We supply server chassis to data centres and need a sliding rail on which one is drawn out of its rack for service. The product is one rail; a pair carries a chassis.

1. Volume: 60,000 rails a year. One article must serve left and right.
2. Load: 45 kg on a pair, fully drawn out, with the weight about 235 mm behind the first chassis screw. A single overload of 60 kg must not collapse it.
3. Travel: at least 460 mm.
4. Rack: EIA-310, with 450 mm between posts and hole columns 465.1 mm apart. The rail may take one unit of height (44.45 mm), with three holes at 15.875 mm pitch. M5 screws enter from the aisles. The posts' inner mounting faces are 600 to 750 mm apart.
5. Chassis: 430 mm wide with flat sides. M4 pan head screws sit on one line along each side. The first is exact; the others follow 59, 114, 169, 279 and 334 mm behind it, each within 10 mm. With the chassis home, the first is 30 to 45 mm behind the front post's inner face, depending on the chassis.
6. Behind the posts, fixed parts may reach 30 mm from the chassis side.
7. Fully out, each rail must hold against a 200 N pull or push. One finger per rail releases it, with at most 25 N. The chassis then comes off and goes back on without tools.
8. With the chassis off, whatever still stands out of the rack must stay out against a 200 N push until released by hand.
9. Moving a full chassis takes at most 50 N.
10. An empty rail must stay shut when carried front end down.
11. A pair weighs at most 2.5 kg with its screws.
12. Use: indoors, 0 to 50 °C, occasional condensation, 1,500 service pulls.

## Design

Directions: x runs across the rail and is vertical in the rack. y runs back from the front post's inner face. z runs outward from the chassis side.

**What the load does at full reach**

1. Each rail carries 45 × 9.81 / 2 = 221 N. Fully out, the load's centre is 240 mm in front of the post face. The first ball that supports it is 45 mm behind that face. The moment is 221 N × 285 mm = 63 Nm. The 60 kg overload gives 294 N × 285 mm = 84 Nm. The stops must take 200 N.

**Half a metre of travel from a 10 mm gap**

2. Three members: outer, middle and inner. A two-member slide 500 mm long, drawn out 460 mm, keeps only 40 mm engaged. At 45 kg its front balls would carry 221 × 250 / 40 = 1,381 N. With three members the strokes are 270 and 250 mm, 520 in all. The front of the outer ball row then carries 221 × 487 / 202 = 533 N.

3. Balls, not plain sliding faces. At 45 kg the two reactions on the outer row add up to about 845 N. At a friction of 0.15, plain faces would drag 127 N a rail, about five times what the brief allows.

4. The members nest inside one another. The chassis leaves 10 mm a side, and what passes between the posts takes 8.2. The middle member's edge is folded back on itself, so one edge carries a raceway on each side. Raceways have a 1.53 mm radius for 3 mm balls, so they also hold the balls sideways.

5. The middle member is 1.2 mm quarter-hard DC01, with a yield of 310 MPa. Its section modulus is about 424 mm³ (estimate), so 63 Nm gives 148 MPa and the overload 198 MPa. Skin-rolled DC01 with a yield of 200 MPa would have no margin left. That grade serves for the inner member (1.2 mm) and the outer (1.5 mm). Using 2 mm sheet for all three members would bring a rail to about 1.4 kg, over the mass limit.

**Keeping the balls when the chassis comes off**

6. The inner member leaves with the chassis, so its 36 balls sit in a 0.3 mm steel cage. The cage's 2.8 mm pockets are smaller than the balls and hold them against the middle member's raceways. The outer and middle members never part in use, so two plain acetal strips space the other 56 balls.

**Staying out, with and without the chassis**

7. A latch on the inner member drops its notch round a post on the middle member and blocks both directions. A latch that fell by its own weight would fall open on one side of the rack, because the same rail is turned over there. A hairpin spring therefore drives it. The notch is 3 mm longer than the post, which gives the hook time to drop. The finger tab stands just in front of the middle member.

8. The post belongs to a separate 1 mm plate, so it can be case hardened like the latch. The notch's walls slant, because they follow arcs about the latch's pivot, so they bear on one edge of the post, 1.15 mm high. That small contact needs hard faces.

9. The middle member stops where two raised wings meet a strap sunk into the outer member. The flat contact is at least 2 × 3.3 × 1.0 mm, or 30 MPa at 200 N.

10. A second lever locks the middle member out. The inner member holds it open for roughly the first 40 mm of its own stroke. Its pawl then stands 1.3 mm in front of a tab on the outer member. A pin on the inner member also clicks behind this lever, so a pull brings the middle member out first.

11. An acetal lead-in at the middle member's mouth steers the returning inner member onto the balls. Its finger holds the cage at the front meanwhile.

12. A TPU bumper ends the closing stroke. Its plug is about 0.23 mm a side tight inside the inner member, which keeps an empty rail shut.

**Meeting different racks and chassis**

13. Two slotted brackets slide along five M5 studs. Screwing the outer member's front straight to the post would need fewer pieces, but it could not follow the 15 mm spread in the chassis. The front bracket shifts 18 mm and the rear one 222 mm. Their side lips straddle the outer member with 0.27 mm a side, so they guide the setting and back up the nuts under vertical load. Each bracket has a second flange at its inner end.

14. The brackets are 1.5 mm steel, which alone gives M5 under two turns of thread. Drawn collars make it 2.8 mm, or three and a half turns.

15. The inner member has one 4.5 mm hole for the exact screw and five slots, 30 × 5 mm, for the rest.

**Making 60,000 a year**

- Members: punched in line, roll formed and zinc plated. Each is one constant section, and a year takes about 30 km of it. Stops are punched free first and formed at assembly.
- Brackets and cage: progressive die, zinc plated. The brackets need reliefs between lips and flanges.
- Stop plate, latch and middle lock: progressive die, case hardened, zinc plated. The lock's pawl is ground before hardening.
- Lead-in and strips in acetal, bumper in TPU: injection moulded. Lead-in and bumper have draft.
- Shoulder rivets and pins: cold headed from C10C.
- Springs: bent from stainless 301 wire.
- Bought: 92 balls, five clinch studs M5 × 10, five flange nuts and two semi-tubular rivets.

**Assembly, in the order the stops allow**

1. Rivet the pins, latch and spring to the inner member.
2. Press the studs into the outer member and form its strap and tab.
3. Load the cage, slide the middle member over it and form that member's stops.
4. Rivet on the middle lock with its spring.
5. Lay on the loaded strips and slide the outer member over from the front.
6. Bend the outer member's rear end, which would block step 5 if bent earlier. Push on the bumper.
7. Snap in the lead-in, run the middle member out 40 mm and rivet on the stop plate. The plate is too high to pass under the strap, so it can't go on earlier.
8. Slide in the inner member with its latch pressed.
9. Fit the brackets and nuts, then try both locks.

**Check against the brief**

- One article for both sides: met, by turning it over.
- 45 kg, and 60 kg once: to be tested. The middle member's body stays below yield, but small spots under the first balls are expected to yield and leave a slight set.
- Travel: met, 520 mm against at least 460.
- Post opening: met, 8.2 of 10 mm a side.
- Height: met, 43.5 of 44.45 mm.
- Rack holes: met, three M5 threads at 15.875 mm pitch, in columns 430 + 2 × 17.55 = 465.1 mm apart.
- Post spacing: met, 570 to 792 mm, or to 774 with the front bracket fully back; the brief asks for 600 to 750.
- Chassis screws: met. The slots allow 13 mm either way where 10 is needed, and the first screw can lie 29 to 47 mm behind the post face, which covers 30 to 45.
- Depth behind the posts: met, 24 of 30 mm.
- 200 N at lock-out: to be tested. The root of the stop plate's post is the critical place; its stress under a twist of 200 N × 5 mm = 1.0 Nm must be worked out before release.
- Finger release: to be tested; about 7 N by calculation with the latch unloaded.
- Removal without tools: met. The latch's hook holds by 2 mm, and its 4° swing draws it in about 2.7 mm. Refitting by hand: to be tested, since the cage's catch may slip.
- Empty middle member held against 200 N: to be tested. The push passes about 0.5 mm beside the lock's pivot, so spring and friction must keep it engaged. It is released by hand at the lock's finger tab, up to 150 mm behind the post face.
- 50 N running force: to be tested.
- Staying shut when empty: to be tested. The plug should hold at least 8 N against about 4 N of moving weight.
- Mass: about 2.2 kg a pair with screws (estimate), to be weighed.
- 1,500 pulls and the environment: to be tested. The raceways are unhardened and greased.

To change before release:

- Lock-out has no buffer, so a full chassis arriving at 0.2 m/s may crack the post's hardened case, run off the rails and fall on someone. A safe arrival is missed. Each rail has to stop 22.5 kg, which is 0.45 J at that speed. Within the 200 N that the stops must take, this needs 2.3 mm of give at an even force or 4.5 mm on a spring, and four times as much at twice the speed. Still to be worked out is where such a cushion fits between the members, so that the latch still drops and the inner member still comes out. It must then be tried with a full chassis at 0.2 m/s and faster. The model still lacks this cushion.
- The cage's catch can slip if the chassis's weight is let down on the first balls during refitting. This stays open: the push on the cage must be worked out against the hold of the finger's nub, 1.65 mm high with a 65° flank, and the nub reshaped if it gives way.

Trade-offs I accept:

- The thin members are weak against sideways pushes when fully out.
- At 45 kg the chassis front should sag by 8 to 9 mm (estimate).

design.py (build123d, millimetres) builds the pieces and their assembly, and ends with product, the parts list, where each made piece names the folder of its shop programs. Its other words: bodies: what moves as one, the first standing still; joins: how the copies of a body hold; joints: a tree, each at 0 in the pose drawn; after: joints that move first; holds_by: the pair that keeps a setting, or hand, or load; flexible: thin and springy; stops: copies that meet at the end of a range; couples: gears, screws, belts and cables; followers: pushed along until they touch; springs: their two ends; order: each copy with the way it comes from, and how far; show: about six seconds of the product at work; stands: false if it is held, hung or bolted down; mounted: what a wall, door or bench holds; set: formed after fitting; comes_out: pulls right out; planet: wheels on a carrier; carries: the load of its use; yearly: how many are made in a year; spec: the ratings, loads, sizes and flows of such a product; aside: pushed off its place meanwhile; tools: tool points with their payload. Part 1 of 2:

FILE: design.py
"""Telescopic ball bearing rail for a 19 inch rack, shut and lying on its chassis side. It opens toward -y."""
from math import acos, asin, atan2, cos, degrees, hypot, radians, sin, tan

from build123d import *


# Rack faces: EIA-310, 1U, beside a 430 mm chassis
LENGTH, FLANGE_W, FLANGE_TOP = 570, 43.5, 24
RACK_PITCH, RACK_Z = 15.875, (465.1 - 430) / 2
RATED_KG, PULL_N = 45, 200  # on a pair of rails; a hand's pull on one rail's stops
RACK_THREAD, COLLAR_H = 5, 1.3  # drawn collars, in which M5 is formed over three and a half turns

# Slide
T, OUTER_T, THICK = 1.2, 1.5, 10  # strip of the two moving members and of the outer one; chassis to brackets
COIL = "DC01 +C290 (SPCC-8), skin rolled, yield 200 MPa or more"  # of the outer and the inner member
MIDDLE_COIL = "DC01 +C390 (SPCC-4), quarter hard, yield 310 MPa or more"  # right out it bears the whole overhang; it still folds at 0.5 t
SLIDE_Y, OUTER_L, MIDDLE_L, INNER_L = 34, 499, 494, 496
MIDDLE_STROKE, INNER_STROKE = 270, 250
BALL, BALL_Z, RACE_R = 3, 4, 1.53  # the raceways are gauged and greased, and the balls picked to suit them
INNER_ROW, OUTER_ROW = 10.8, 16.4  # centre line to the rows of balls
SLANT, OUTER_LIP, LIP = 60, 45, 35  # degrees: legs of the channels, wrap of the raceways
FOLD_R, INNER_R = 0.6, 1
MIDDLE_TOP, FLOOR_TOP, FLOOR_HALF, FLOOR_SLOPE = 8, 6.7, 5.5, 25  # the middle member's web and its sunk centre
FLOOR_Z = FLOOR_TOP - T
PASS = 0.3  # room between pieces that pass or enter each other
LUG_D, LUG_H, LUG_IN = 2, 0.8, 3  # half sheared into the outer raceways, to keep the strips in
SLOT_T = 1.1  # width of the slots that are punched round tabs and stops, in thicknesses
TIGHT_K = 0.38  # where the neutral layer lies in a bend of one thickness or less

# Outer member; places along a member count from its front end
STUD, STUD_L, STUDS = 5, 10, [9, 56, 334, 406, 478]
SPARE_D, SPARES = 6.5, [240.5, 285.5, 311]
TAB_X, TAB_Y = -2, (180, 185)
TAB_Z = FLOOR_TOP + PASS
STOP_Y, STOP_HALF = (75.5, 85.5), 5  # the out-stop, a strap sunk into the middle member's channel
TONGUE_W, TONGUE_Z, TONGUE_BARB, TONGUE_TIP = 27, 1.5, 0.6, 2  # bent rear end, with a barb each side for the bumper
BUMPER_W, BUMPER_Z, BUMPER_H, BUMPER_BACK = 32, 0.6, 6.4, 1.8
PLUG_L, PLUG_Z, PLUG_TIGHT = 7, (2, 5.1), 0.25  # the bumper's plug is tight between the inner member's legs and keeps the rail shut

# Middle member
ACCESS_D, ACCESS = 8.5, [60, 92]
OVAL_L, OVAL_W, OVALS = 10, 7.5, [77, 128]
PEG_Y, PEG_D, PEG_H = 41, 3, 0.7  # the cage's front stop, half sheared
WINDOW_X, WINDOW_RAMP = 4.4, 1.3  # windows end this far up the shoulder, clear of its second bend
WINDOWS = [(-1, 2.7, 11.3), (-1, 13.2, 18.5), (1, 13.2, 18.5), (1, 20.7, 28.3), (-1, 28.5, 49)]  # side, from, to
WING_X, WING_Y = 2, (STOP_Y[1] + MIDDLE_STROKE, STOP_Y[1] + MIDDLE_STROKE + 10)  # two wings, raised from the sunk centre, meet the out-stop
SPINE = WING_X - SLOT_T * T  # half of the floor that is left between them
PUSH_X, PUSH_Y, PUSH_Z = -3.5, (477, 486), 0.4  # root, ends and tip of the tab by which the inner member pushes it home

# Inner member; the chassis takes M4 screws
INNER_Y = SLIDE_Y + MIDDLE_L - INNER_L
SCREW_SLOT, SCREW_W, SCREW_PITCH = 30, 5, 55
SCREW_SLOTS = [74 + SCREW_PITCH * i for i in (0, 1, 2, 4, 5)]  # the latch takes one place
SCREW_HOLE, SCREW_HOLE_Y = 4.5, 15
PUSH_SLOT, PUSH_DEPTH = 3, MIDDLE_L - PUSH_Y[0]  # for the middle member's push tab
LEAD_Z = 3  # above this the legs end at 45 degrees, to ride onto the balls

# Ball cage and ball strips
CAGE_T, CAGE_R, CAGE_Z, CAGE_TOP, CAGE_FOOT = 0.3, 0.25, 4.95, 6.55, 1.5
CAGE_HALF, CAGE_SLOPE = 6.4, 30
CAGE_SPLAY = 6  # degrees: the legs lean out, clear of the inner member's corners
GROUPS, GROUP_PITCH, BALL_PITCH, CAGE_END = 6, 31, 7.75, 4
SLIT, CAGE_HOLE = 1.5, 5.5
POCKET, POCKET_OFF = 2.8, 0.65  # smaller than a ball and so far off its centre: it runs free, but stays when the inner member is out
NUB_SLOT = 3  # the first slit is wider and deeper, for the lead-in's nub
LEG_Y = CAGE_END - SLIT / 2 + NUB_SLOT  # the legs begin behind it
HORN_L, HORN_W, HORN_FLARE = 2, 3.8, 20  # each with a horn bent outward, by which the inner member lifts the cage into line
CAGE_L = GROUPS * GROUP_PITCH + 2 * CAGE_END
CAGE_Y = 49.5 + INNER_STROKE / 2  # at lock-out it waits just behind the lead-in's finger
CAGE_STOP_Y = CAGE_Y + CAGE_L + PEG_D / 2 + 1  # its rear stop
SLITS = [CAGE_END + GROUP_PITCH * i for i in range(GROUPS + 1)]
CAGE_HOLES = [y + GROUP_PITCH / 2 for y in SLITS[:-1]]
CAGE_BALLS = [y + BALL_PITCH * i for y in CAGE_HOLES for i in (-1, 0, 1)]
STRIP_L, STRIP_H, STRIP_T, STRIP_X, STRIP_POCKET = 212, 4.6, 1, 16.1, 3.1
STRIP_Y = 6 + MIDDLE_STROKE / 2
STRIP_BALLS = [STRIP_L / 2 + 7.5 * (i - 13.5) for i in range(28)]

# Lead-in
MOUTH_T, MOUTH_W, MOUTH_Z = 1.7, 30.6, 0.4
MOUTH_HALF, MOUTH_TOP, FLARE = 10.8, 5.8, 1.4  # the throat, and how much wider and higher the mouth is in front
CHEEK_L, CHEEK_X, CHEEK_BACK, SILL_X, SILL_Z = 7, 9.9, 11.6, 9.15, 1.45  # cheeks close in, with a sill under each corner of the inner member
ROD_D, ROD_START, ROD_Y = 2.9, 1.3, (12, 40)  # the rods swell to their full size, and run on to the cage
ARM_X, ARM_Z, ARM_T = (3.1, 5.5), 4.7, 0.8
BARB_X, BARB = (4.6, 6.6), 0.7
BARB_Y, FINGER_Y = (12, 13.5, 18), (30, 34, 48.5)
KEEL_Z, FINGER_Z, NUB_H, NUB_HOLD = 3.2, 5.4, 1.65, 65  # underside of the finger, and the angle of the flank that holds the cage
DRAFT = 1

# Stop plate
PLATE_T, PLATE_R, PLATE_HALF, PLATE_Y = 1, 0.5, 5.2, (3, 28)
POST_Y, POST_Z = (3, 11), 1.6  # the latch's post
KEY_Y, KEY_Z = (21, 28), 5  # locating tab
POST_X = PLATE_HALF + PLATE_R
POST_RELIEF = 1  # radius of the relief behind the post, so that the hardened plate has no sharp corner there
RIVET, RIVET_HOLE, RIVETS = 3, 3.1, [9, 22.5]

# Latch, about its pivot
LEVER_T, LEVER_HOLE, LEVER_GAP = 1.5, 4.2, 0.05
LATCH_X, LATCH_AHEAD, LATCH_SWING = 4, 27, 4  # the pivot stands LATCH_AHEAD before the mouth when right out
NOTCH_PLAY, HOOK_FRONT, HOOK_REAR = 3, 1.2, 2  # the play gives the rear hook time to drop when the chassis comes out fast
LATCH_Y = SLIDE_Y - INNER_Y - LATCH_AHEAD + INNER_STROKE
LATCH_Z = T + LEVER_GAP
PIN_AT = (-5.5, 11)  # the pin that it rests on
BOSS_R = 3.6
GRIP_Y, GRIP_L, GRIP_SKEW, GRIP_LEG, GRIP_RISE = 14, 6.5, 8, 1.6, 52  # the tab for the finger, turned up as far as passes through the slide
LEVER_R = 0.75  # inside radius of the levers' tabs
NOTCH_FRONT = hypot(LATCH_X + POST_X, LATCH_AHEAD + POST_Y[0] - NOTCH_PLAY)  # both walls are arcs about the pivot
NOTCH_REAR = hypot(LATCH_X + POST_X + PLATE_T, LATCH_AHEAD + POST_Y[1]) + 0.03
UNDERCUT = 0.07  # the rear wall leans, so that a pull draws the hook in

# Middle lock, about its pivot, as the inner member holds it open
LOCK_SWING, LOCK_PAST, LOCK_PLAY = 4.5, 2.5, 1.3  # degrees toward locked and the other way; mm before the outer member's tab
LOCK_EYE = 6.7  # half its width at the rivet, which stands 1.5 diameters from the edge
PAWL_END, PAWL_L, PAWL_SKEW, PAWL_TOP = (-1.8, 36.5), 8, 12, THICK - OUTER_T - PASS
PAWL_FACE = PAWL_END[1] + 0.2  # its end is ground to lie flat on that tab when locked, so that a push can't cam it out
LOCK_Y, LOCK_Z = TAB_Y[0] + MIDDLE_STROKE - LOCK_PLAY - PAWL_FACE, FLOOR_Z - LEVER_GAP - LEVER_T
NOSE_L, NOSE_Z = 2.5, FLOOR_TOP + 0.25  # the pawl's end lies over the middle member, so that it can't sink under the tab
LOCK_WINDOW_X, LOCK_WINDOW = 1, (LOCK_Y + 27, LOCK_Y + 35.5)
THUMB_END, THUMB_L, THUMB_SKEW, THUMB_Z, THUMB_R = (1, -26), 10, 9, 1.6, 1.2  # the tab for the finger, on the lock's front arm
DETENT_AT = (-2.4, -24.5)  # a pin of the inner member clicks 0.8 behind that tab, and draws the middle member out first

# Hairpin springs: wire, radius of the bow, leg, degrees between the legs, and how many more when free; hooks by their knee's radius and their depth
LATCH_WIRE, LATCH_BOW, LATCH_LEG, LATCH_SPREAD, LATCH_FREE = 1, 2.55, 16, 0, 9.5
LATCH_LEAN, LATCH_KNEE, LATCH_HOOK = -3.8, 1.6, 2  # one leg bears on the inner member; the other is hooked into the latch
LATCH_SLOT = (-1.15, LATCH_LEG + 1, 3.2, LEVER_T)  # x, y, length, width
LOCK_WIRE, LOCK_BOW, LOCK_LEG, LOCK_SPREAD, LOCK_FREE = 1.4, 2.75, 21, 2, 10.5
LOCK_KNEE, LOCK_HOOK, HOOK_HOLE = 2 * LOCK_WIRE, 4.7, 1.7  # one hook goes through the lock, the other through the middle member
LOCK_SLOT = (LOCK_BOW - (HOOK_HOLE - LOCK_WIRE) / 2, LOCK_LEG + 1.6, 4.4, HOOK_HOLE)
HOOK_WINDOW_X, HOOK_WINDOW = 0.5, (LOCK_Y + 22.2, LOCK_Y + 25.2)  # in the middle member: the lock's hook swings in it
SEAT_X = -LOCK_BOW - (LOCK_LEG + LOCK_KNEE) * sin(radians(LOCK_SPREAD))
SEAT_AT = (SEAT_X + (HOOK_HOLE - LOCK_WIRE) / 2, LOCK_Y + LOCK_LEG + LOCK_KNEE - 0.1)

# Shoulder rivets
SHOULDER_D, HEAD_D, HEAD_H = 4, 6, 0.5
LATCH_END_PLAY, LOCK_END_PLAY = 0.2, 0.3  # the latch can't rock as high as the lead-in's arms
LATCH_SHOULDER, LOCK_SHOULDER = LEVER_T + LATCH_WIRE + LATCH_END_PLAY, LEVER_T + LOCK_WIRE + LOCK_END_PLAY
SINK_D = 4.4  # the rivets end flush

# Brackets; places count from the faces where the two meet
BRACKET_T, BRACKET_R, MEET = 1.5, 1, 115.5
BRACKET_TOP = THICK + BRACKET_T
LIP_X, LIP_Z, LIP_FROM, LIP_SHORT = 19.7, 2.5, 8, 19
LIP_CORNER, FLANGE_CORNER = 2, 1
RELIEF_W, RELIEF_X = 2, 17.5  # reliefs at the lips' ends reach past the bend
NOTCH_Y, NOTCH_Z = (11, 18.5), 6.5  # runs right through the lip's bend
PANE_W, PANE_Y, PANE_R = 19, (9, 24), 3
SLOT_W, KEY_SLOT, FRONT_SLOT, REAR_SLOT = 7.5, (15, 46), (70, 103.5), (27.5, 432.5)
PIP_X, PIP_Y, PIP_D, PIP_H = 12.4, 40.5, 2.5, 0.8
RIB_X, RIB_Y, RIB_L, RIB_W, RIB_H = 12, 97.5, 20, 4.5, 1.3
FRONT_TRAVEL = KEY_SLOT[1] - STUD / 2 - (MEET - SLIDE_Y - STUDS[1])
REAR_TRAVEL = SLIDE_Y + STUDS[2] - STUD / 2 - MEET - REAR_SLOT[0]
NUT_AF, NUT_H, NUT_FLANGE, NUT_EDGE = 8, 5, 11.8, 1  # DIN 6923 M5

UP, DOWN = (Align.CENTER, Align.CENTER, Align.MIN), (Align.CENTER, Align.CENTER, Align.MAX)


# Half sections, from the centre line outward: (flat, then a bend's angle, its inside radius); positive turns up
def slanted_leg(start, top, row, t):
    """The rest of a web, its corner and the slant down to a raceway."""
    a, corner, race = radians(SLANT), 1.5 * t, RACE_R + t / 2
    slant = (top - t / 2 - BALL_Z - race * cos(a) - corner * (1 - cos(a))) / sin(a)
    return (row + (race - corner) * sin(a) - slant * cos(a) - start, -SLANT, t), slant


def joggle(half, rise, angle, r, t):
    """A flat centre and the two bends that step up from it; and where they end."""
    a, turn = radians(angle), 2 * r + t
    ramp = (rise - turn * (1 - cos(a))) / sin(a)
    return [(half, angle, r), (ramp, -angle, r)], half + turn * sin(a) + ramp * cos(a)


outer_web, outer_slant = slanted_leg(0, THICK, OUTER_ROW, OUTER_T)
OUTER_BENDS = [outer_web, (outer_slant, SLANT - 90 - OUTER_LIP, RACE_R)]
STOP_BENDS, STOP_X = joggle(STOP_HALF, THICK - OUTER_T - TAB_Z, FLOOR_SLOPE, OUTER_T / 2, OUTER_T)

floor, SHOULDER_X = joggle(FLOOR_HALF, MIDDLE_TOP - FLOOR_TOP, FLOOR_SLOPE, FOLD_R, T)
fold = degrees(acos((OUTER_ROW - INNER_ROW) / 2 / (RACE_R + T + FOLD_R)))
middle_web, middle_slant = slanted_leg(SHOULDER_X, MIDDLE_TOP, INNER_ROW, T)
MIDDLE_BENDS = [*floor, middle_web, (middle_slant, SLANT - 90 - fold, RACE_R),
                (0, 90 + fold, FOLD_R), (0, 90 + fold, FOLD_R), (0, -fold - LIP, RACE_R)]

lean = degrees(asin((BALL_Z - T - INNER_R) / (INNER_R + T + RACE_R)))
INNER_HALF = INNER_ROW - (INNER_R + T + RACE_R) * cos(radians(lean))
INNER_WALL = INNER_ROW - RACE_R - T
INNER_BENDS = [(INNER_HALF, 90 + lean, INNER_R), (0, -lean - LIP, RACE_R)]

cage_floor, CAGE_SHOULDER = joggle(CAGE_HALF, CAGE_TOP - CAGE_T - CAGE_Z, CAGE_SLOPE, CAGE_R, CAGE_T)
splay, knee_off = radians(CAGE_SPLAY), POCKET_OFF + CAGE_T + CAGE_R
POCKET_DROP = (CAGE_TOP - CAGE_T - CAGE_R - BALL_Z + knee_off * sin(splay)) / cos(splay)  # down the leg, from its bend to the pockets' centres
CAGE_BENDS = [*cage_floor, (INNER_ROW - knee_off * cos(splay) - POCKET_DROP * sin(splay) - CAGE_SHOULDER, CAGE_SPLAY - 90, CAGE_R)]
CAGE_DROP = POCKET_DROP + BALL_Z - CAGE_FOOT


def channel(t, z, bends, leg, start, end):
    """A symmetric section of thickness t, its centre's underside at z, from y = start to end."""
    with BuildPart() as strip:
        with BuildSketch(Plane.XZ.offset(-start)):
            with BuildLine():
                tips = []
                for side in (0, t):
                    at, way = Vector(0, z + side), Vector(1, 0)
                    for flat, angle, r in bends:
                        at = Line(at, at + way * flat) @ 1 if flat else at
                        arc = JernArc(at, way, r + (t - side if angle > 0 else side), angle)
                        at, way = arc @ 1, arc % 1
                    tips.append(Line(at, at + way * leg) @ 1 if leg else at)
                Line(*tips)
                Line((0, z), (0, z + t))
            make_face()
            mirror(about=Plane.YZ)
        extrude(amount=start - end)
    return strip.part


def block(x, y, z):
    """A box between two values on each axis."""
    with BuildPart() as box:
        with Locations((min(x), min(y), min(z))):
            Box(abs(x[1] - x[0]), abs(y[1] - y[0]), abs(z[1] - z[0]), align=Align.MIN)
    return box.part


def bent_tab(t, r, width, leg, angle=90):
    """A bend with its leg: it starts on the underside of a sheet at the origin, runs toward +x and turns up."""
    with BuildPart() as tab:
        with BuildSketch(Plane.YZ):
            Rectangle(width, t, align=(Align.CENTER, Align.MIN))
        revolve(axis=Axis((0, 0, r + t), (0, -1, 0)), revolution_arc=angle)
        extrude(tab.faces().filter_by(GeomType.PLANE).sort_by(Axis.X)[-1], amount=leg)
    return tab.part


def slotted(ys, t):
    """The ends of a tab or stop, with the slot that is punched beyond each."""
    return ys[0] - SLOT_T * t, ys[1] + SLOT_T * t


def ear_length(t, top, tip):
    return radians(90) * (t / 2 + TIGHT_K * t) + top - 1.5 * t - tip


def ear(t, top, x, ys, tip, formed):
    """The opening round a tab whose root is at x, and the tab: flat as it is punched, or bent down to the height tip."""
    length, web = ear_length(t, top, tip), (top - t, top)
    bent = Location((x, sum(ys) / 2, top), (180, 0, 0)) * bent_tab(t, t / 2, ys[1] - ys[0], top - 1.5 * t - tip)
    return block((x, x + length + SLOT_T * t), slotted(ys, t), web), bent if formed else block((x, x + length), ys, web)


def emboss(length, width, h):
    """The form of a rib or dimple with walls at 45 degrees, standing on z = 0; the sizes are those of its top."""
    with BuildPart() as form:
        with BuildSketch():
            SlotOverall(length + 2 * h, width + 2 * h, rotation=90) if length > width else Circle(width / 2 + h)
        extrude(amount=h, taper=45)
    return form.part


def lugs(x, y, length):
    """A pin of the lugs' size on each side, from x outward."""
    with BuildPart() as pins:
        with Locations(*[Plane((s * x, y, BALL_Z), z_dir=(s, 0, 0)) for s in (-1, 1)]):
            Cylinder(LUG_D / 2, length, align=UP)
    return pins.part


def make_outer_member(formed=True):
    web, end, race = THICK - OUTER_T, OUTER_L - 2 * OUTER_T, OUTER_ROW + RACE_R
    half, leg = TONGUE_W / 2, web - OUTER_T - TONGUE_Z
    tip = end + radians(90) * 1.4 * OUTER_T + leg
    opening, tab = ear(OUTER_T, THICK, TAB_X, TAB_Y, TAB_Z, formed)
    with BuildPart() as member:
        add(channel(OUTER_T, web, OUTER_BENDS, 0, 0, end))
        with BuildSketch():
            with Locations(*[(0, y) for y in STUDS]):
                Circle(STUD / 2)
            with Locations(*[(0, y) for y in SPARES]):
                Circle(SPARE_D / 2)
        extrude(amount=THICK, mode=Mode.SUBTRACT)
        add([opening, block((-STOP_X, STOP_X), slotted(STOP_Y, OUTER_T), (web, THICK))], mode=Mode.SUBTRACT)
        add(tab)
        if formed:  # tab, out-stop and lugs are pressed over a die along with the studs; the rear end is bent once the middle member is in
            add(channel(OUTER_T, TAB_Z, STOP_BENDS, 0, *STOP_Y))
            add(lugs(race - LUG_H, LUG_IN, OUTER_T))
            add(lugs(race + OUTER_T - LUG_H, LUG_IN, OUTER_T), mode=Mode.SUBTRACT)
            with Locations(Location((0, end, THICK), (180, 0, -90))):
                add(bent_tab(OUTER_T, OUTER_T, TONGUE_W, leg))
        else:
            add([block((-STOP_X, STOP_X), STOP_Y, (web, THICK)), block((-half, half), (end, tip), (web, THICK))])
        with BuildSketch(Plane((0, OUTER_L, TONGUE_Z), (1, 0, 0), (0, -1, 0)) if formed else Plane((0, tip, THICK), (1, 0, 0), (0, 0, -1))):
            Polygon((-half, 0), (half, 0), (half + TONGUE_BARB, TONGUE_TIP), (-half - TONGUE_BARB, TONGUE_TIP), align=None)
        extrude(amount=OUTER_T)
    return member.part

def make_middle_member(formed=True):
    shoulder = Location((FLOOR_HALF, FLOOR_TOP + FOLD_R), FLOOR_SLOPE)
    rim = [tuple((shoulder * Pos(WINDOW_RAMP, v)).position)[:2] for v in (-2 * T, 0)]  # the windows' outer edge is square to the shoulder
    opening, tab = ear(T, FLOOR_TOP, PUSH_X, PUSH_Y, PUSH_Z, formed)
    windows = [(s, WINDOW_X, y) for s, *y in WINDOWS] + [(-1, -LOCK_WINDOW_X, LOCK_WINDOW), (1, HOOK_WINDOW_X, HOOK_WINDOW)] + [(s, SPINE, slotted(WING_Y, T)) for s in (-1, 1)]
    section = channel(T, FLOOR_Z, MIDDLE_BENDS, 0, 0, MIDDLE_L)
    wings = [block((s * WING_X, s * SHOULDER_X), WING_Y, (0, THICK)) for s in (-1, 1)]
    with BuildPart() as member:
        add(section)
        with BuildSketch():
            with Locations(*[(0, y) for y in ACCESS]):
                Circle(ACCESS_D / 2)
            with Locations(*[(0, y) for y in OVALS]):
                SlotOverall(OVAL_L, OVAL_W, rotation=90)
            with Locations(*[(0, y) for y in RIVETS]):
                Circle(RIVET_HOLE / 2)
            with Locations(SEAT_AT):
                Circle(HOOK_HOLE / 2)
        extrude(amount=THICK, mode=Mode.SUBTRACT)
        add(opening, mode=Mode.SUBTRACT)
        add(tab)
        with Locations((0, LOCK_Y, FLOOR_TOP)):
            CounterSinkHole(RIVET_HOLE / 2, SINK_D / 2, T, 90)
        for side, x, (start, end) in windows:
            with BuildSketch(Plane.XZ.offset(-start)):
                Polygon(*[(side * u, z) for u, z in ((x, BALL_Z), *rim, (x, MIDDLE_TOP))], align=None)
            extrude(amount=end - start, dir=(0, 1, 0), mode=Mode.SUBTRACT)
        if formed:  # the stops are pressed once the cage is in; the lugs are punched from inside, through both plies of the fold
            add(wings, mode=Mode.SUBTRACT)
            add([block((s * (WING_X - PASS), s * SHOULDER_X), WING_Y, (MIDDLE_TOP - T, MIDDLE_TOP)) for s in (-1, 1)])
            add(lugs(INNER_ROW + RACE_R + LUG_H, MIDDLE_L - LUG_IN, OUTER_ROW - INNER_ROW - 2 * RACE_R))
            add(lugs(INNER_ROW, MIDDLE_L - LUG_IN, RACE_R + LUG_H), mode=Mode.SUBTRACT)
            for z, mode in ((FLOOR_Z, Mode.ADD), (FLOOR_TOP, Mode.SUBTRACT)):
                with Locations((0, PEG_Y, z), (0, CAGE_STOP_Y, z)):
                    Cylinder(PEG_D / 2, PEG_H, align=DOWN, mode=mode)
        else:
            add([section & wing for wing in wings])
    return member.part

SUNK_HOLES = [(LATCH_X, LATCH_Y), (LATCH_X + PIN_AT[0], LATCH_Y + PIN_AT[1]), (DETENT_AT[0], SLIDE_Y - INNER_Y + LOCK_Y + DETENT_AT[1])]


def make_inner_member():
    with BuildPart() as member:
        add(channel(T, 0, INNER_BENDS, 0, 0, INNER_L))
        with BuildSketch():
            with Locations(*[(0, y) for y in SCREW_SLOTS]):
                SlotOverall(SCREW_SLOT, SCREW_W, rotation=90)
            with Locations((0, SCREW_HOLE_Y)):
                Circle(SCREW_HOLE / 2)
            with Locations((PUSH_X + T, INNER_L)):
                Rectangle(PUSH_SLOT, 2 * PUSH_DEPTH)
        extrude(amount=T, mode=Mode.SUBTRACT)
        with BuildSketch(Plane.YZ):
            with Locations((0, LEAD_Z + BALL), (INNER_L, LEAD_Z + BALL)):
                RegularPolygon(BALL, 4)
        extrude(amount=INNER_ROW, both=True, mode=Mode.SUBTRACT)
        with Locations(*[Location((x, y, 0), (180, 0, 0)) for x, y in SUNK_HOLES]):
            CounterSinkHole(RIVET_HOLE / 2, SINK_D / 2, T, 90)
    return member.part


def make_ball_cage():
    leg = Location((INNER_ROW, 0, BALL_Z), (0, 90 - CAGE_SPLAY, 0)) * Pos(0, 0, -POCKET_OFF - CAGE_T)  # a leg's inner face, x toward its foot
    horn = leg * Location((CAGE_DROP - POCKET_DROP - HORN_W / 2, LEG_Y, 0), -90) * bent_tab(CAGE_T, CAGE_R, HORN_W, HORN_L, HORN_FLARE)
    with BuildPart() as cage:
        add(channel(CAGE_T, CAGE_Z, CAGE_BENDS, CAGE_DROP, 0, CAGE_L))
        with BuildSketch():
            with Locations(*[(0, y) for y in CAGE_HOLES]):
                Circle(CAGE_HOLE / 2)
            with Locations(*[(s * INNER_ROW, y) for y in SLITS for s in (-1, 1)]):
                Rectangle(2 * (INNER_ROW - CAGE_SHOULDER), SLIT)
            with Locations(*[(s * INNER_ROW, LEG_Y) for s in (-1, 1)]):
                Rectangle(2 * (INNER_ROW - WINDOW_X), NUB_SLOT, align=(Align.CENTER, Align.MAX))
                Rectangle(2 * (INNER_ROW - CAGE_SHOULDER), LEG_Y, align=(Align.CENTER, Align.MAX))
        extrude(amount=THICK, mode=Mode.SUBTRACT)
        add([horn, horn.mirror(Plane.YZ)])
        with BuildSketch(leg):
            with Locations(*[(0, y) for y in CAGE_BALLS]):
                Circle(POCKET / 2)
        pockets = extrude(amount=2 * CAGE_T, both=True, mode=Mode.SUBTRACT)
        mirror(pockets, Plane.YZ, mode=Mode.SUBTRACT)
    return cage.part


def make_ball_strip():
    with BuildPart() as strip:
        with BuildSketch():
            RectangleRounded(STRIP_H, STRIP_L, 1, align=(Align.CENTER, Align.MIN))
            with Locations(*[(0, y) for y in STRIP_BALLS]):
                Circle(STRIP_POCKET / 2, mode=Mode.SUBTRACT)
        extrude(amount=STRIP_T / 2, both=True)
    return strip.part


# Underside of the lead-in's finger, (y, z): a keel stiffens it, and its nub drops into the cage's first slit
NUB_Y = PEG_Y + PEG_D / 2 + CAGE_END - SLIT / 2
NUB_TIP = NUB_Y + NUB_H / tan(radians(NUB_HOLD))
FINGER = [(BARB_Y[0], KEEL_Z), (PEG_Y - 2, KEEL_Z), (PEG_Y + 1, FINGER_Z),
          (NUB_Y, FINGER_Z), (NUB_TIP, FINGER_Z - NUB_H), (NUB_TIP + NUB_H, FINGER_Z), (FINGER_Y[2], FINGER_Z)]


def funnel():
    """The lead-in's mouth, flared toward the front and open toward the chassis."""
    with BuildPart() as mouth:
        for y, more in ((-MOUTH_T, FLARE), (0, 0)):
            with BuildSketch(Plane.XZ.offset(-y)):
                Trapezoid(2 * (MOUTH_HALF + more) + 0.2, MOUTH_TOP + more, 90 - DRAFT, align=(Align.CENTER, Align.MIN))
        loft()
    return mouth.part


def guide_rod():
    """It lies in a raceway, behind a cheek whose sill lifts the inner member into line."""
    back = INNER_ROW + ROD_D / 2
    with BuildPart() as rod:
        for y, d in ((-PASS, ROD_START), (ROD_Y[0], ROD_D), (ROD_Y[1], ROD_D)):
            with BuildSketch(Plane.XZ.offset(-y)):
                with Locations((back - d / 2, BALL_Z)):
                    Circle(d / 2)
        loft(ruled=True)
        for y, sill, x in ((-PASS, MOUTH_HALF - 0.05, MOUTH_HALF), (CHEEK_L, SILL_X, CHEEK_X)):
            with BuildSketch(Plane.XZ.offset(-y)):
                Polygon((sill, MOUTH_Z), (CHEEK_BACK, MOUTH_Z), (CHEEK_BACK + 0.06, BALL_Z), (x + 0.04, BALL_Z), (x, SILL_Z), align=None)
        loft()
    return rod.part


def make_lead_in():
    top, rod = ARM_Z + ARM_T, guide_rod()
    barb = [(BARB_Y[2], top), (BARB_Y[1] + 1.5, top + BARB), (BARB_Y[1], top + BARB), (BARB_Y[1], top), (BARB_Y[0], top)]
    finger = [(FINGER_Y[2], FLOOR_TOP - 0.5), (NUB_Y, FLOOR_TOP), (FINGER_Y[1], FLOOR_TOP), (FINGER_Y[0], top)]
    with BuildPart() as guide:
        with BuildSketch(Plane.XY.offset(BALL_Z)):
            RectangleRounded(MOUTH_W, MOUTH_T, 0.4, align=(Align.CENTER, Align.MAX))
        extrude(amount=MIDDLE_TOP - BALL_Z, taper=DRAFT)
        mirror(about=Plane.XY.offset(BALL_Z))
        split(bisect_by=Plane.XY.offset(MOUTH_Z))
        add([rod, rod.mirror(Plane.YZ)])
        add(funnel(), mode=Mode.SUBTRACT)
        # two arms under the sunk centre carry the barbs
        add(block((-ARM_X[1], ARM_X[1]), (0.1 - MOUTH_T, 0), (ARM_Z, MOUTH_TOP + FLARE)))
        add([block([s * x for x in ARM_X], (0, BARB_Y[2]), (ARM_Z, top)) for s in (-1, 1)])
        with BuildSketch(Plane.YZ.offset(BARB_X[0])):
            Polygon((BARB_Y[0], ARM_Z), (BARB_Y[2], ARM_Z), *barb, align=None)
        with BuildSketch(Plane.YZ.offset(-BARB_X[1])):
            Polygon(*FINGER, *finger, *barb, align=None)
        extrude(amount=BARB_X[1] - BARB_X[0])
        # the keel passes inside the latch's post
        with BuildSketch(Plane.YZ.offset(-ARM_X[1])):
            Polygon((0.1 - MOUTH_T, ARM_Z), (1, KEEL_Z), FINGER[0], (BARB_Y[0], ARM_Z), align=None)
        extrude(amount=ARM_X[1] - BARB_X[0])
        # a ramp under arms and keel lays a lifted latch flat
        with BuildSketch(Plane.YZ):
            Polygon((0.1 - MOUTH_T, MOUTH_TOP), (0.1 - MOUTH_T, KEEL_Z), (1, KEEL_Z), align=None)
        extrude(amount=ARM_X[1], both=True, mode=Mode.SUBTRACT)
    return guide.part


def make_bumper():
    half = INNER_WALL + PLUG_TIGHT
    with BuildPart() as bumper:
        with BuildSketch():
            RectangleRounded(BUMPER_W, OUTER_L - MIDDLE_L + BUMPER_BACK, 1, align=(Align.CENTER, Align.MIN))
        extrude(amount=BUMPER_H, taper=DRAFT / 2)
        with BuildSketch(Plane.XY.offset(PLUG_Z[0] - BUMPER_Z)):
            Polygon((-half, 1), (-half, 2 - PLUG_L), (1 - half, -PLUG_L), (half - 1, -PLUG_L), (half, 2 - PLUG_L), (half, 1), align=None)
        extrude(amount=PLUG_Z[1] - PLUG_Z[0], taper=DRAFT / 2)
        with Locations((0, OUTER_L - MIDDLE_L - OUTER_T / 2)):
            Box(TONGUE_W + 0.2, OUTER_T, BUMPER_H, align=UP, mode=Mode.SUBTRACT)
            Box(TONGUE_W + 2 * TONGUE_BARB + 0.2, OUTER_T, TONGUE_Z + TONGUE_TIP + 0.1 - BUMPER_Z, align=UP, mode=Mode.SUBTRACT)
    return bumper.part


def make_stop_plate():
    with BuildPart() as plate:
        add(block((-PLATE_HALF, PLATE_HALF), PLATE_Y, (0, PLATE_T)))
        with Locations((-PLATE_HALF, POST_Y[1] + POST_RELIEF, PLATE_T)):
            Hole(POST_RELIEF)
        for y, z, spin in ((POST_Y, POST_Z, 180), (KEY_Y, KEY_Z, 0)):
            with Locations(Rot(0, 0, spin) * Location((PLATE_HALF, cos(radians(spin)) * sum(y) / 2, PLATE_T), (180, 0, 0))):
                add(bent_tab(PLATE_T, PLATE_R, y[1] - y[0], FLOOR_TOP - PLATE_R - z))
        with Locations(*[(0, y, PLATE_T) for y in RIVETS]):
            Hole(RIVET_HOLE / 2)
    return plate.part


def on_arc(r, x):
    return x, (r * r - x * x) ** 0.5


def ahead(start, mm, angle):
    """The point so far from start, at an angle from +y toward -x."""
    return start[0] - mm * sin(radians(angle)), start[1] + mm * cos(radians(angle))


# Outlines of the levers, (x, y, corner radius)
rest = PIN_AT[0] + SHOULDER_D / 2
notch, tooth, hook = (-LATCH_X - POST_X - past for past in (-2 * PASS, HOOK_FRONT, HOOK_REAR))
GRIP_END, relief = (ahead((rest, GRIP_Y), mm, GRIP_SKEW) for mm in (GRIP_L, GRIP_L + SLOT_T * LEVER_T))
GRIP = GRIP_END, (rest, GRIP_Y)
LATCH = [(rest, -BOSS_R, 3.4), (BOSS_R, -BOSS_R, 3.4), (BOSS_R, 2.4, 3), (1, 4.6, 1.5), (2.3, 19, 5), (0.45, 49, 0.8), (-7, 49, 1.5), (hook, 41.5, 1.5),
         (*on_arc(NOTCH_REAR - UNDERCUT, hook), 0.3), (*on_arc(NOTCH_REAR + 2 * UNDERCUT, notch), 0.5), (*on_arc(NOTCH_FRONT, notch), 0.5),
         (*on_arc(NOTCH_FRONT, tooth), 0.3), (*ahead(relief, 4, 90 + GRIP_SKEW), 1), (*relief, 1), *[(*p, 0) for p in GRIP]]
PAWL, PAWL_LEG = [ahead(PAWL_END, -mm, -PAWL_SKEW) for mm in (NOSE_L, PAWL_L)], PAWL_TOP - LOCK_Z - LEVER_T - LEVER_R
THUMB, THUMB_LEG = (THUMB_END, ahead(THUMB_END, -THUMB_L, THUMB_SKEW)), LOCK_Z - THUMB_Z - LEVER_R
LOCK = [(*THUMB[1], 0), (*ahead(THUMB[1], 3.7, THUMB_SKEW - 90), 1.5), (LOCK_EYE, 0, 10), (5.2, 34, 5), (INNER_WALL, 43, 3), (INNER_WALL, 47.5, 0.8), (-1, 47.5, 1.5),
        (-1, PAWL[0][1] + 1.5, 0), *[(*p, 0) for p in PAWL], (-1.6, 25.5, 1.5), (-1.6, 20, 5), (-LOCK_EYE, 0, 10), (*THUMB_END, 0)]


def lever(outline, slot):
    with BuildPart() as blank:
        with BuildSketch() as flat:
            Polygon(*[p[:2] for p in outline], align=None)
            for x, y, r in outline:
                if r:
                    fillet(flat.vertices().sort_by_distance((x, y))[0], r)
            Circle(LEVER_HOLE / 2, mode=Mode.SUBTRACT)
            with Locations(slot[:2]):
                SlotOverall(*slot[2:], rotation=90, mode=Mode.SUBTRACT)
        extrude(amount=LEVER_T, dir=(0, 0, 1))
    return blank.part


def lever_tab(root, leg, angle):
    """A tab bent from the edge between two corners of a lever's outline."""
    ((x0, y0), (x1, y1)), down = root, angle < 0
    place = Location(((x0 + x1) / 2, (y0 + y1) / 2, down * LEVER_T), degrees(atan2(x0 - x1, y1 - y0))) * Rot(down * 180, 0, 0)
    return place * bent_tab(LEVER_T, LEVER_R, hypot(x1 - x0, y1 - y0), leg, abs(angle))


def make_latch():
    with BuildPart() as latch:
        add(lever(LATCH, LATCH_SLOT))
        add(lever_tab(GRIP, GRIP_LEG, GRIP_RISE))
    return latch.part


def make_middle_lock():  # its skewed pawl reaches through the middle member and drops in before the outer member's tab
    with BuildPart() as lock:
        add(lever(LOCK, LOCK_SLOT))
        add(lever_tab(THUMB, THUMB_LEG, -90))
        fillet(lock.edges().group_by(Axis.Z)[0].sort_by(Axis.Y)[0], THUMB_R)
        add(lever_tab(PAWL, PAWL_LEG, 90))
        with Locations(Location(PAWL[0], 180 - PAWL_SKEW)):
            add(block((LEVER_R, LEVER_R + LEVER_T), (-NOSE_L, 0), (NOSE_Z - LOCK_Z, PAWL_TOP - LOCK_Z)))
        with Locations(Rot(0, 0, LOCK_SWING)):
            add(block((-FLOOR_HALF, FLOOR_HALF), (PAWL_FACE, PAWL_FACE + NOSE_L), (FLOOR_TOP - LOCK_Z, THICK)), mode=Mode.SUBTRACT)
    return lock.part


def hairpin(wire, r, leg, spread, knee_r, hooks):
    """Its bow lies round the origin and its first leg along +y; that leg, or both, ends in a hook that points down."""
    with BuildPart() as spring:
        with BuildLine() as path:
            bow = JernArc((-r, 0), (0, -1), r, 180 - spread)
            legs = [Line(at, at + way * leg) for at, way in ((bow @ 0, -(bow % 0)), (bow @ 1, bow % 1))]
            for line, depth in zip(legs, hooks):
                knee = TangentArc(line @ 1, line @ 1 + (line % 1) * knee_r - Vector(0, 0, knee_r), tangent=line % 1)
                Line(knee @ 1, knee @ 1 + (knee % 1) * (depth - knee_r))
        with BuildSketch(Plane(path.wire() @ 0, z_dir=path.wire() % 0)):
            Circle(wire / 2)
        sweep(path=path.wire())
    return spring.part


def make_lever_spring():
    return hairpin(LATCH_WIRE, LATCH_BOW, LATCH_LEG, LATCH_SPREAD, LATCH_KNEE, [LATCH_HOOK])


def make_lock_spring():
    return hairpin(LOCK_WIRE, LOCK_BOW, LOCK_LEG, LOCK_SPREAD, LOCK_KNEE, 2 * [LOCK_HOOK])


def flush_rivet(top, formed):
    """Its shoulder stands on z = 0; the tail is upset flush into a countersink."""
    r, sink = RIVET_HOLE / 2, (SINK_D - RIVET_HOLE) / 2
    length = (T * r**2 + sink**2 * (r + sink / 3)) / (RIVET / 2) ** 2
    tail = [(r, 0), (r, sink - T), (SINK_D / 2, -T), (0, -T)] if formed else [(RIVET / 2, 0), (RIVET / 2, -length), (0, -length)]
    with BuildPart() as rivet:
        with BuildSketch(Plane.XZ) as half:
            Polygon(*top, (SHOULDER_D / 2, 0), *tail, align=None)
            fillet(half.vertices().sort_by_distance(top[1])[0], 0.4)
        revolve(axis=Axis.Z)
    return rivet.part


def make_pivot_rivet(formed=True, shoulder=LATCH_SHOULDER):
    crown = shoulder + HEAD_H
    return flush_rivet([(0, crown), (HEAD_D / 2, crown), (HEAD_D / 2, shoulder), (SHOULDER_D / 2, shoulder)], formed)


def make_lock_rivet(formed=True):
    return make_pivot_rivet(formed, LOCK_SHOULDER)

def make_stop_pin(formed=True):
    return flush_rivet([(0, LEVER_T), (SHOULDER_D / 2, LEVER_T)], formed)


def bracket(length, slots, ribs):
    """A channel with a flange at each end, from y = 0 at the end that faces the other bracket."""
    bend = BRACKET_R + BRACKET_T
    lips = (LIP_FROM, length - LIP_SHORT)
    with BuildPart() as part:
        add(channel(BRACKET_T, THICK, [(LIP_X - BRACKET_R, -90, BRACKET_R)], THICK - BRACKET_R - LIP_Z, *lips))
        fillet(part.edges().filter_by(Axis.X).group_by(Axis.Z)[0], LIP_CORNER)
        for y in ((bend, lips[0]), (lips[1], length - bend)):
            add(block((-FLANGE_W / 2, FLANGE_W / 2), y, (THICK, BRACKET_TOP)))
        for y, way in ((0, 1), (length, -1)):
            with Locations(Location((0, y + way * bend, THICK), -90 * way)):
                add(bent_tab(BRACKET_T, BRACKET_R, FLANGE_W, FLANGE_TOP - THICK - bend))
            with Locations(Plane((0, y, RACK_Z), x_dir=(1, 0, 0), z_dir=(0, way, 0))):
                with GridLocations(RACK_PITCH, 0, 3, 1):
                    Cylinder((RACK_THREAD + BRACKET_T) / 2, BRACKET_T + COLLAR_H, align=UP)
                    Cylinder(RACK_THREAD / 2, BRACKET_T + COLLAR_H, align=UP, mode=Mode.SUBTRACT)
        fillet(part.edges().filter_by(Axis.Y).group_by(Axis.Z)[-1], FLANGE_CORNER)
        with BuildSketch(Plane.XY.offset(NOTCH_Z)):
            with Locations((0, sum(PANE_Y) / 2)):
                RectangleRounded(PANE_W, PANE_Y[1] - PANE_Y[0], PANE_R)
            for start, end in slots:
                with Locations((0, (start + end) / 2)):
                    SlotOverall(end - start, SLOT_W, rotation=90)
            with Locations(*[(s * FLANGE_W / 2, y) for s in (-1, 1) for y in (lips[0] - RELIEF_W / 2, lips[1] + RELIEF_W / 2)]):
                SlotOverall(FLANGE_W - 2 * RELIEF_X, RELIEF_W)
            with Locations(*[(s * FLANGE_W / 2, sum(NOTCH_Y) / 2) for s in (-1, 1)]):
                Rectangle(FLANGE_W - 2 * (LIP_X - BRACKET_R), NOTCH_Y[1] - NOTCH_Y[0])
        extrude(amount=BRACKET_TOP - NOTCH_Z, mode=Mode.SUBTRACT)
        forms = [(PIP_X, PIP_Y, emboss(PIP_D, PIP_D, PIP_H))] + ribs * [(RIB_X, RIB_Y, emboss(RIB_L, RIB_W, RIB_H))]
        for x, y, form in forms:
            for z, mode in ((BRACKET_TOP, Mode.ADD), (THICK, Mode.SUBTRACT)):
                with Locations((-x, y, z), (x, y, z)):
                    add(form, mode=mode)
    return part.part


def make_front_bracket():
    return bracket(MEET, [KEY_SLOT, FRONT_SLOT], True)


def make_rear_bracket():
    return bracket(LENGTH - MEET, [REAR_SLOT], False)


def make_stud():  # flush clinch stud; its ribbed head, which the sheet flows round, is left off
    with BuildPart() as stud:
        Cylinder(STUD / 2, STUD_L, align=UP)
        chamfer(stud.edges().sort_by(Axis.Z)[-1], 0.6)
    return stud.part

def make_flange_nut():  # the locking teeth under the flange are left off
    with BuildPart() as nut:
        with BuildSketch():
            RegularPolygon(NUT_AF / 2, 6, major_radius=False)
        extrude(amount=NUT_H)
        Cone(0.475 * NUT_AF + NUT_H * tan(radians(60)), 0.475 * NUT_AF, NUT_H, align=UP, mode=Mode.INTERSECT)
        Cylinder(NUT_FLANGE / 2, NUT_EDGE, align=UP)
        with Locations((0, 0, NUT_EDGE)):
            Cone(NUT_FLANGE / 2, NUT_AF / 2, 0.8, align=UP)
        Cylinder(STUD / 2, NUT_H, align=UP, mode=Mode.SUBTRACT)
    return nut.part


def make_plate_rivet():
    """Semi-tubular 3 x 4 with an oval head, as set: the head lies under z = 0, the rolled end on the plate."""
    grip = T + PLATE_T
    with BuildPart() as rivet:
        with BuildSketch(Plane.XZ):
            with BuildLine():
                Polyline((2.75, -0.2), (2.75, 0), (RIVET / 2, 0), (RIVET / 2, grip), (2.25, grip))
                ThreePointArc((2.25, grip), (1.65, grip + 0.45), (1.05, grip))
                Polyline((1.05, grip), (1.05, 2.1), (0, 1.6), (0, -0.9))
                TangentArc((0, -0.9), (2.75, -0.2), tangent=(1, 0))
            make_face()
        revolve(axis=Axis.Z)
    return rivet.part


def make_ball():
    with BuildPart() as ball:
        Sphere(BALL / 2)
    return ball.part


LATCH_AT = Vector(LATCH_X, INNER_Y + LATCH_Y, LATCH_Z)
LOCK_AT = Vector(0, SLIDE_Y + LOCK_Y, LOCK_Z)
LATCH_SPRING = Location(LATCH_AT + (0, 0, LEVER_T + (LATCH_WIRE + LATCH_END_PLAY) / 2), LATCH_LEAN)
LOCK_SPRING = Location(LOCK_AT - (0, 0, LOCK_WIRE / 2), (0, 180, 0))

if __name__ == "__main__":
    ball, strip, stud, nut = make_ball(), make_ball_strip(), make_stud(), make_flange_nut()
    pin, rivet = make_stop_pin(), make_plate_rivet()
    slide = Location((0, SLIDE_Y, 0))
    assembly = Compound(children=[
        slide * make_outer_member(),  # Outer member-1
        slide * make_middle_member(),  # Middle member-1
        Location((0, INNER_Y, 0)) * make_inner_member(),  # Inner member-1
        Location((0, MEET, 0), 180) * make_front_bracket(),  # Front bracket-1
        Location((0, MEET, 0)) * make_rear_bracket(),  # Rear bracket-1
        *[slide * Location((0, y, THICK - OUTER_T)) * stud for y in STUDS],  # Stud
        *[slide * Location((0, y, BRACKET_TOP)) * nut for y in STUDS],  # Flange nut
        slide * Location((0, MIDDLE_L, BUMPER_Z)) * make_bumper(),  # Bumper-1
        slide * Location((0, CAGE_Y, 0)) * make_ball_cage(),  # Ball cage-1
        *[slide * Location((s * INNER_ROW, CAGE_Y + y, BALL_Z)) * ball for s in (-1, 1) for y in CAGE_BALLS],  # Ball
        *[slide * Location((s * STRIP_X, STRIP_Y, BALL_Z), (0, 90, 0)) * strip for s in (-1, 1)],  # Ball strip
        *[slide * Location((s * OUTER_ROW, STRIP_Y + y, BALL_Z)) * ball for s in (-1, 1) for y in STRIP_BALLS],  # Ball
        slide * make_lead_in(),  # Lead-in-1
        slide * Location((0, 0, FLOOR_TOP)) * make_stop_plate(),  # Stop plate-1
        *[slide * Location((0, y, FLOOR_Z)) * rivet for y in RIVETS],  # Plate rivet
        Location(LATCH_AT) * make_latch(),  # Latch-1
        LATCH_SPRING * make_lever_spring(),  # Lever spring-1
        Location(LATCH_AT - (0, 0, LEVER_GAP)) * make_pivot_rivet(),  # Pivot rivet-1
        *[Location((x, INNER_Y + y, T)) * pin for x, y in SUNK_HOLES[1:]],  # Stop pin
        Location(LOCK_AT) * make_middle_lock(),  # Middle lock-1
        LOCK_SPRING * make_lock_spring(),  # Lock spring-1
        Location(LOCK_AT + (0, 0, LEVER_T + LEVER_GAP), (0, 180, 0)) * make_lock_rivet(),  # Lock rivet-1
    ])


def copies(name, first, last):
    return [f"{name}-{n}" for n in range(first, last + 1)]


def steel(folder, **more):
    return {"folder": folder, "material": "steel DC01", "finish": "zinc steel", **more}


def tips(place, r, legs, spread):
    """The ends of a hairpin's legs: the one on its member, and the one on its lever."""
    return [list((place * Pos(*at)).position) for at in (ahead(ahead((0, 0), r, -90 - spread), legs[0], -spread), (-r, legs[1]))]


latch_tips = tips(LATCH_SPRING, LATCH_BOW, (LATCH_LEG, LATCH_LEG + LATCH_KNEE), LATCH_SPREAD)
lock_tips = tips(LOCK_SPRING, LOCK_BOW, 2 * [LOCK_LEG + LOCK_KNEE], LOCK_SPREAD)
in_cage, in_strip = len(CAGE_BALLS), len(STRIP_BALLS)
cage_balls = copies("Ball", 1, 2 * in_cage)
left_balls, right_balls = (copies("Ball", before + 1, before + in_strip) for before in (2 * in_cage, 2 * in_cage + in_strip))
studs, nuts = copies("Stud", 1, len(STUDS)), copies("Flange nut", 1, len(STUDS))
OUT, BACK, ABOVE, BELOW, LEFT, RIGHT = [0, -1, 0], [0, 1, 0], [0, 0, 1], [0, 0, -1], [-1, 0, 0], [1, 0, 0]
middle = ["Middle member-1", "Lead-in-1", "Stop plate-1", "Plate rivet-1", "Plate rivet-2", "Lock rivet-1", "Lock spring-1"]
inner = ["Inner member-1", "Stop pin-1", "Stop pin-2", "Pivot rivet-1", "Lever spring-1"]
opened_by = {40: ["Outer member-1", "Bumper-1", *studs], 20: [*copies("Ball strip", 1, 2), *left_balls, *right_balls]}
part_open = {name: [0, mm, 0] for mm, names in opened_by.items() for name in names}  # the middle member's front end stands free for riveting
axis_at, strip_front = [0, SLIDE_Y, BALL_Z], SLIDE_Y + STRIP_Y + STRIP_BALLS[0]

product = {
    "name": "Telescopic ball bearing rack rail",
    "yearly": 60000,
    "pieces": {
        # the three members are of temper-rolled DC01: the middle one of MIDDLE_COIL, the others of COIL
        "Outer member": steel("outer_member", set=True),
        "Middle member": steel("middle_member", set=True),
        "Inner member": steel("inner_member"),
        "Front bracket": steel("front_bracket"),
        "Rear bracket": steel("rear_bracket"),
        "Ball cage": steel("ball_cage"),
        "Stop plate": steel("stop_plate"),  # case hardened, as are latch and lock
        "Latch": steel("latch"),
        "Middle lock": steel("middle_lock"),
        "Pivot rivet": steel("pivot_rivet", material="cold-heading steel C10C", set=True),
        "Lock rivet": steel("lock_rivet", material="cold-heading steel C10C", set=True),
        "Stop pin": steel("stop_pin", material="cold-heading steel C10C", set=True),
        "Lever spring": {"folder": "lever_spring", "material": "stainless spring steel 301", "finish": "stainless steel", "flexible": True},
        "Lock spring": {"folder": "lock_spring", "material": "stainless spring steel 301", "finish": "stainless steel", "flexible": True},
        "Ball strip": {"folder": "ball_strip", "material": "acetal (POM)", "finish": "black plastic"},
        "Lead-in": {"folder": "lead_in", "material": "acetal (POM)", "finish": "light grey plastic"},
        "Bumper": {"folder": "bumper", "material": "TPU", "finish": "black plastic"},
        "Ball": {"bought": f"BALL {BALL}"},
        "Stud": {"bought": f"STUD M{STUD}x{STUD_L}", "finish": "zinc steel"},
        "Flange nut": {"bought": "serrated flange nut M5, class 8, zinc plated, DIN 6923", "material": "steel, class 8", "finish": "zinc steel", "grams": 2.1,
                       "threads": [{"male": False, "d": STUD, "pitch": 0.8, "from": [0, 0, 0], "to": [0, 0, NUT_H]}]},
        "Plate rivet": {"bought": "steel rivet 3 x 4 with a hollow tip, rolled over", "material": "steel", "finish": "zinc steel", "grams": 0.26, "set": True},
    },
    "bodies": {
        "outer": ["Outer member-1", "Bumper-1", *studs, *nuts],
        "front bracket": ["Front bracket-1"],
        "rear bracket": ["Rear bracket-1"],
        "left strip": ["Ball strip-1", *left_balls[1:]],
        "left ball": left_balls[:1],
        "right strip": ["Ball strip-2", *right_balls[1:]],
        "right ball": right_balls[:1],
        "middle": middle,
        "lock": ["Middle lock-1"],
        "cage": ["Ball cage-1", *cage_balls[1:]],
        "inner ball": cage_balls[:1],
        "inner": inner,
        "latch": ["Latch-1"],
    },
    "joins": [
        *[[s, "Outer member-1", "press"] for s in studs],
        ["Bumper-1", "Outer member-1", "snap"],
        ["Lead-in-1", "Middle member-1", "snap"],
        *[[r, held, "stake"] for r in copies("Plate rivet", 1, 2) for held in ("Stop plate-1", "Middle member-1")],
        *[[r, "Inner member-1", "stake"] for r in ("Pivot rivet-1", "Stop pin-1", "Stop pin-2")],
        ["Lock rivet-1", "Middle member-1", "stake"],
    ],
    "joints": [
        {"name": "middle", "type": "slide", "on": "outer", "moves": "middle", "at": axis_at, "axis": OUT, "range": [0, MIDDLE_STROKE]},
        *[{"name": s, "type": "slide", "on": "outer", "moves": s, "at": axis_at, "axis": OUT, "range": [0, MIDDLE_STROKE / 2]} for s in ("left strip", "right strip")],
        {"name": "inner", "type": "slide", "on": "middle", "moves": "inner", "at": axis_at, "axis": OUT, "range": [0, INNER_STROKE], "comes_out": True},
        {"name": "cage", "type": "slide", "on": "middle", "moves": "cage", "at": axis_at, "axis": OUT, "range": [0, INNER_STROKE / 2]},
        {"name": "left ball", "type": "hinge", "on": "left strip", "moves": "left ball", "at": [-OUTER_ROW, strip_front, BALL_Z], "axis": BELOW},
        {"name": "right ball", "type": "hinge", "on": "right strip", "moves": "right ball", "at": [OUTER_ROW, strip_front, BALL_Z], "axis": ABOVE},
        {"name": "inner ball", "type": "hinge", "on": "cage", "moves": "inner ball", "at": [-INNER_ROW, SLIDE_Y + CAGE_Y + CAGE_BALLS[0], BALL_Z], "axis": BELOW},
        {"name": "latch", "type": "hinge", "on": "inner", "moves": "latch", "at": list(LATCH_AT), "axis": BELOW, "range": [0, LATCH_SWING]},
        {"name": "lock", "type": "hinge", "on": "middle", "moves": "lock", "at": list(LOCK_AT), "axis": BELOW, "range": [-LOCK_PAST, LOCK_SWING]},
        # three nuts hold the rear bracket and two the front one; one of each is named
        {"name": "depth", "type": "slide", "on": "outer", "moves": "rear bracket", "at": [0, MEET, THICK], "axis": BACK, "range": [0, REAR_TRAVEL],
         "holds_by": ["Flange nut-4", "Rear bracket-1"]},
        {"name": "setback", "type": "slide", "on": "outer", "moves": "front bracket", "at": [0, MEET, THICK], "axis": BACK, "range": [0, FRONT_TRAVEL],
         "after": {"depth": REAR_TRAVEL}, "holds_by": ["Flange nut-1", "Front bracket-1"]},
    ],
    "stops": [
        {"joint": "middle", "at": 0, "between": ["Middle member-1", "Bumper-1"]},
        {"joint": "middle", "at": MIDDLE_STROKE, "between": ["Middle member-1", "Outer member-1"]},
        {"joint": "inner", "at": 0, "between": ["Inner member-1", "Middle member-1"]},
        {"joint": "inner", "at": INNER_STROKE, "between": ["Latch-1", "Stop plate-1"]},
        {"joint": "latch", "at": 0, "between": ["Latch-1", "Stop pin-1"]},
        {"joint": "latch", "at": LATCH_SWING, "between": ["Latch-1", "Inner member-1"]},
        *[{"joint": "lock", "at": at, "between": ["Middle lock-1", "Middle member-1"]} for at in (-LOCK_PAST, LOCK_SWING)],
        {"joint": "depth", "at": 0, "between": ["Rear bracket-1", "Front bracket-1"]},
        {"joint": "depth", "at": REAR_TRAVEL, "between": ["Rear bracket-1", "Stud-3"]},
        {"joint": "setback", "at": 0, "between": ["Front bracket-1", "Stud-1"]},
        {"joint": "setback", "at": FRONT_TRAVEL, "between": ["Front bracket-1", "Stud-2"]},
    ],
    "couples": [  # the balls roll, so cage and strips go half as far; one ball in each turns for all
        *[{"follows": follows, "drive": drive, "ratio": ratio, "between": between, "friction": True, "planet": True} for follows, drive, ratio, between in (
            ("left strip", "middle", 0.5, [left_balls[0], "Outer member-1"]),
            ("left ball", "middle", degrees(1 / BALL), [left_balls[0], "Middle member-1"]),
            ("right strip", "middle", 0.5, [right_balls[0], "Outer member-1"]),
            ("right ball", "middle", degrees(1 / BALL), [right_balls[0], "Middle member-1"]),
            ("cage", "inner", 0.5, [cage_balls[0], "Middle member-1"]),
            ("inner ball", "inner", degrees(1 / BALL), [cage_balls[0], "Inner member-1"]))],
    ],
    "followers": [  # the latch rides over the post and drops round it; the inner member holds the lock open until it leaves
        {"joint": "latch", "between": ["Latch-1", "Stop plate-1"], "toward": -1},
        {"joint": "lock", "between": ["Middle lock-1", "Inner member-1", "Stop pin-2"], "toward": 1},
    ],
    "springs": [
        {"copy": "Lever spring-1", "from": ["inner", latch_tips[0]], "to": ["latch", latch_tips[1]]},
        {"copy": "Lock spring-1", "from": ["middle", lock_tips[0]], "to": ["lock", lock_tips[1]]},
    ],
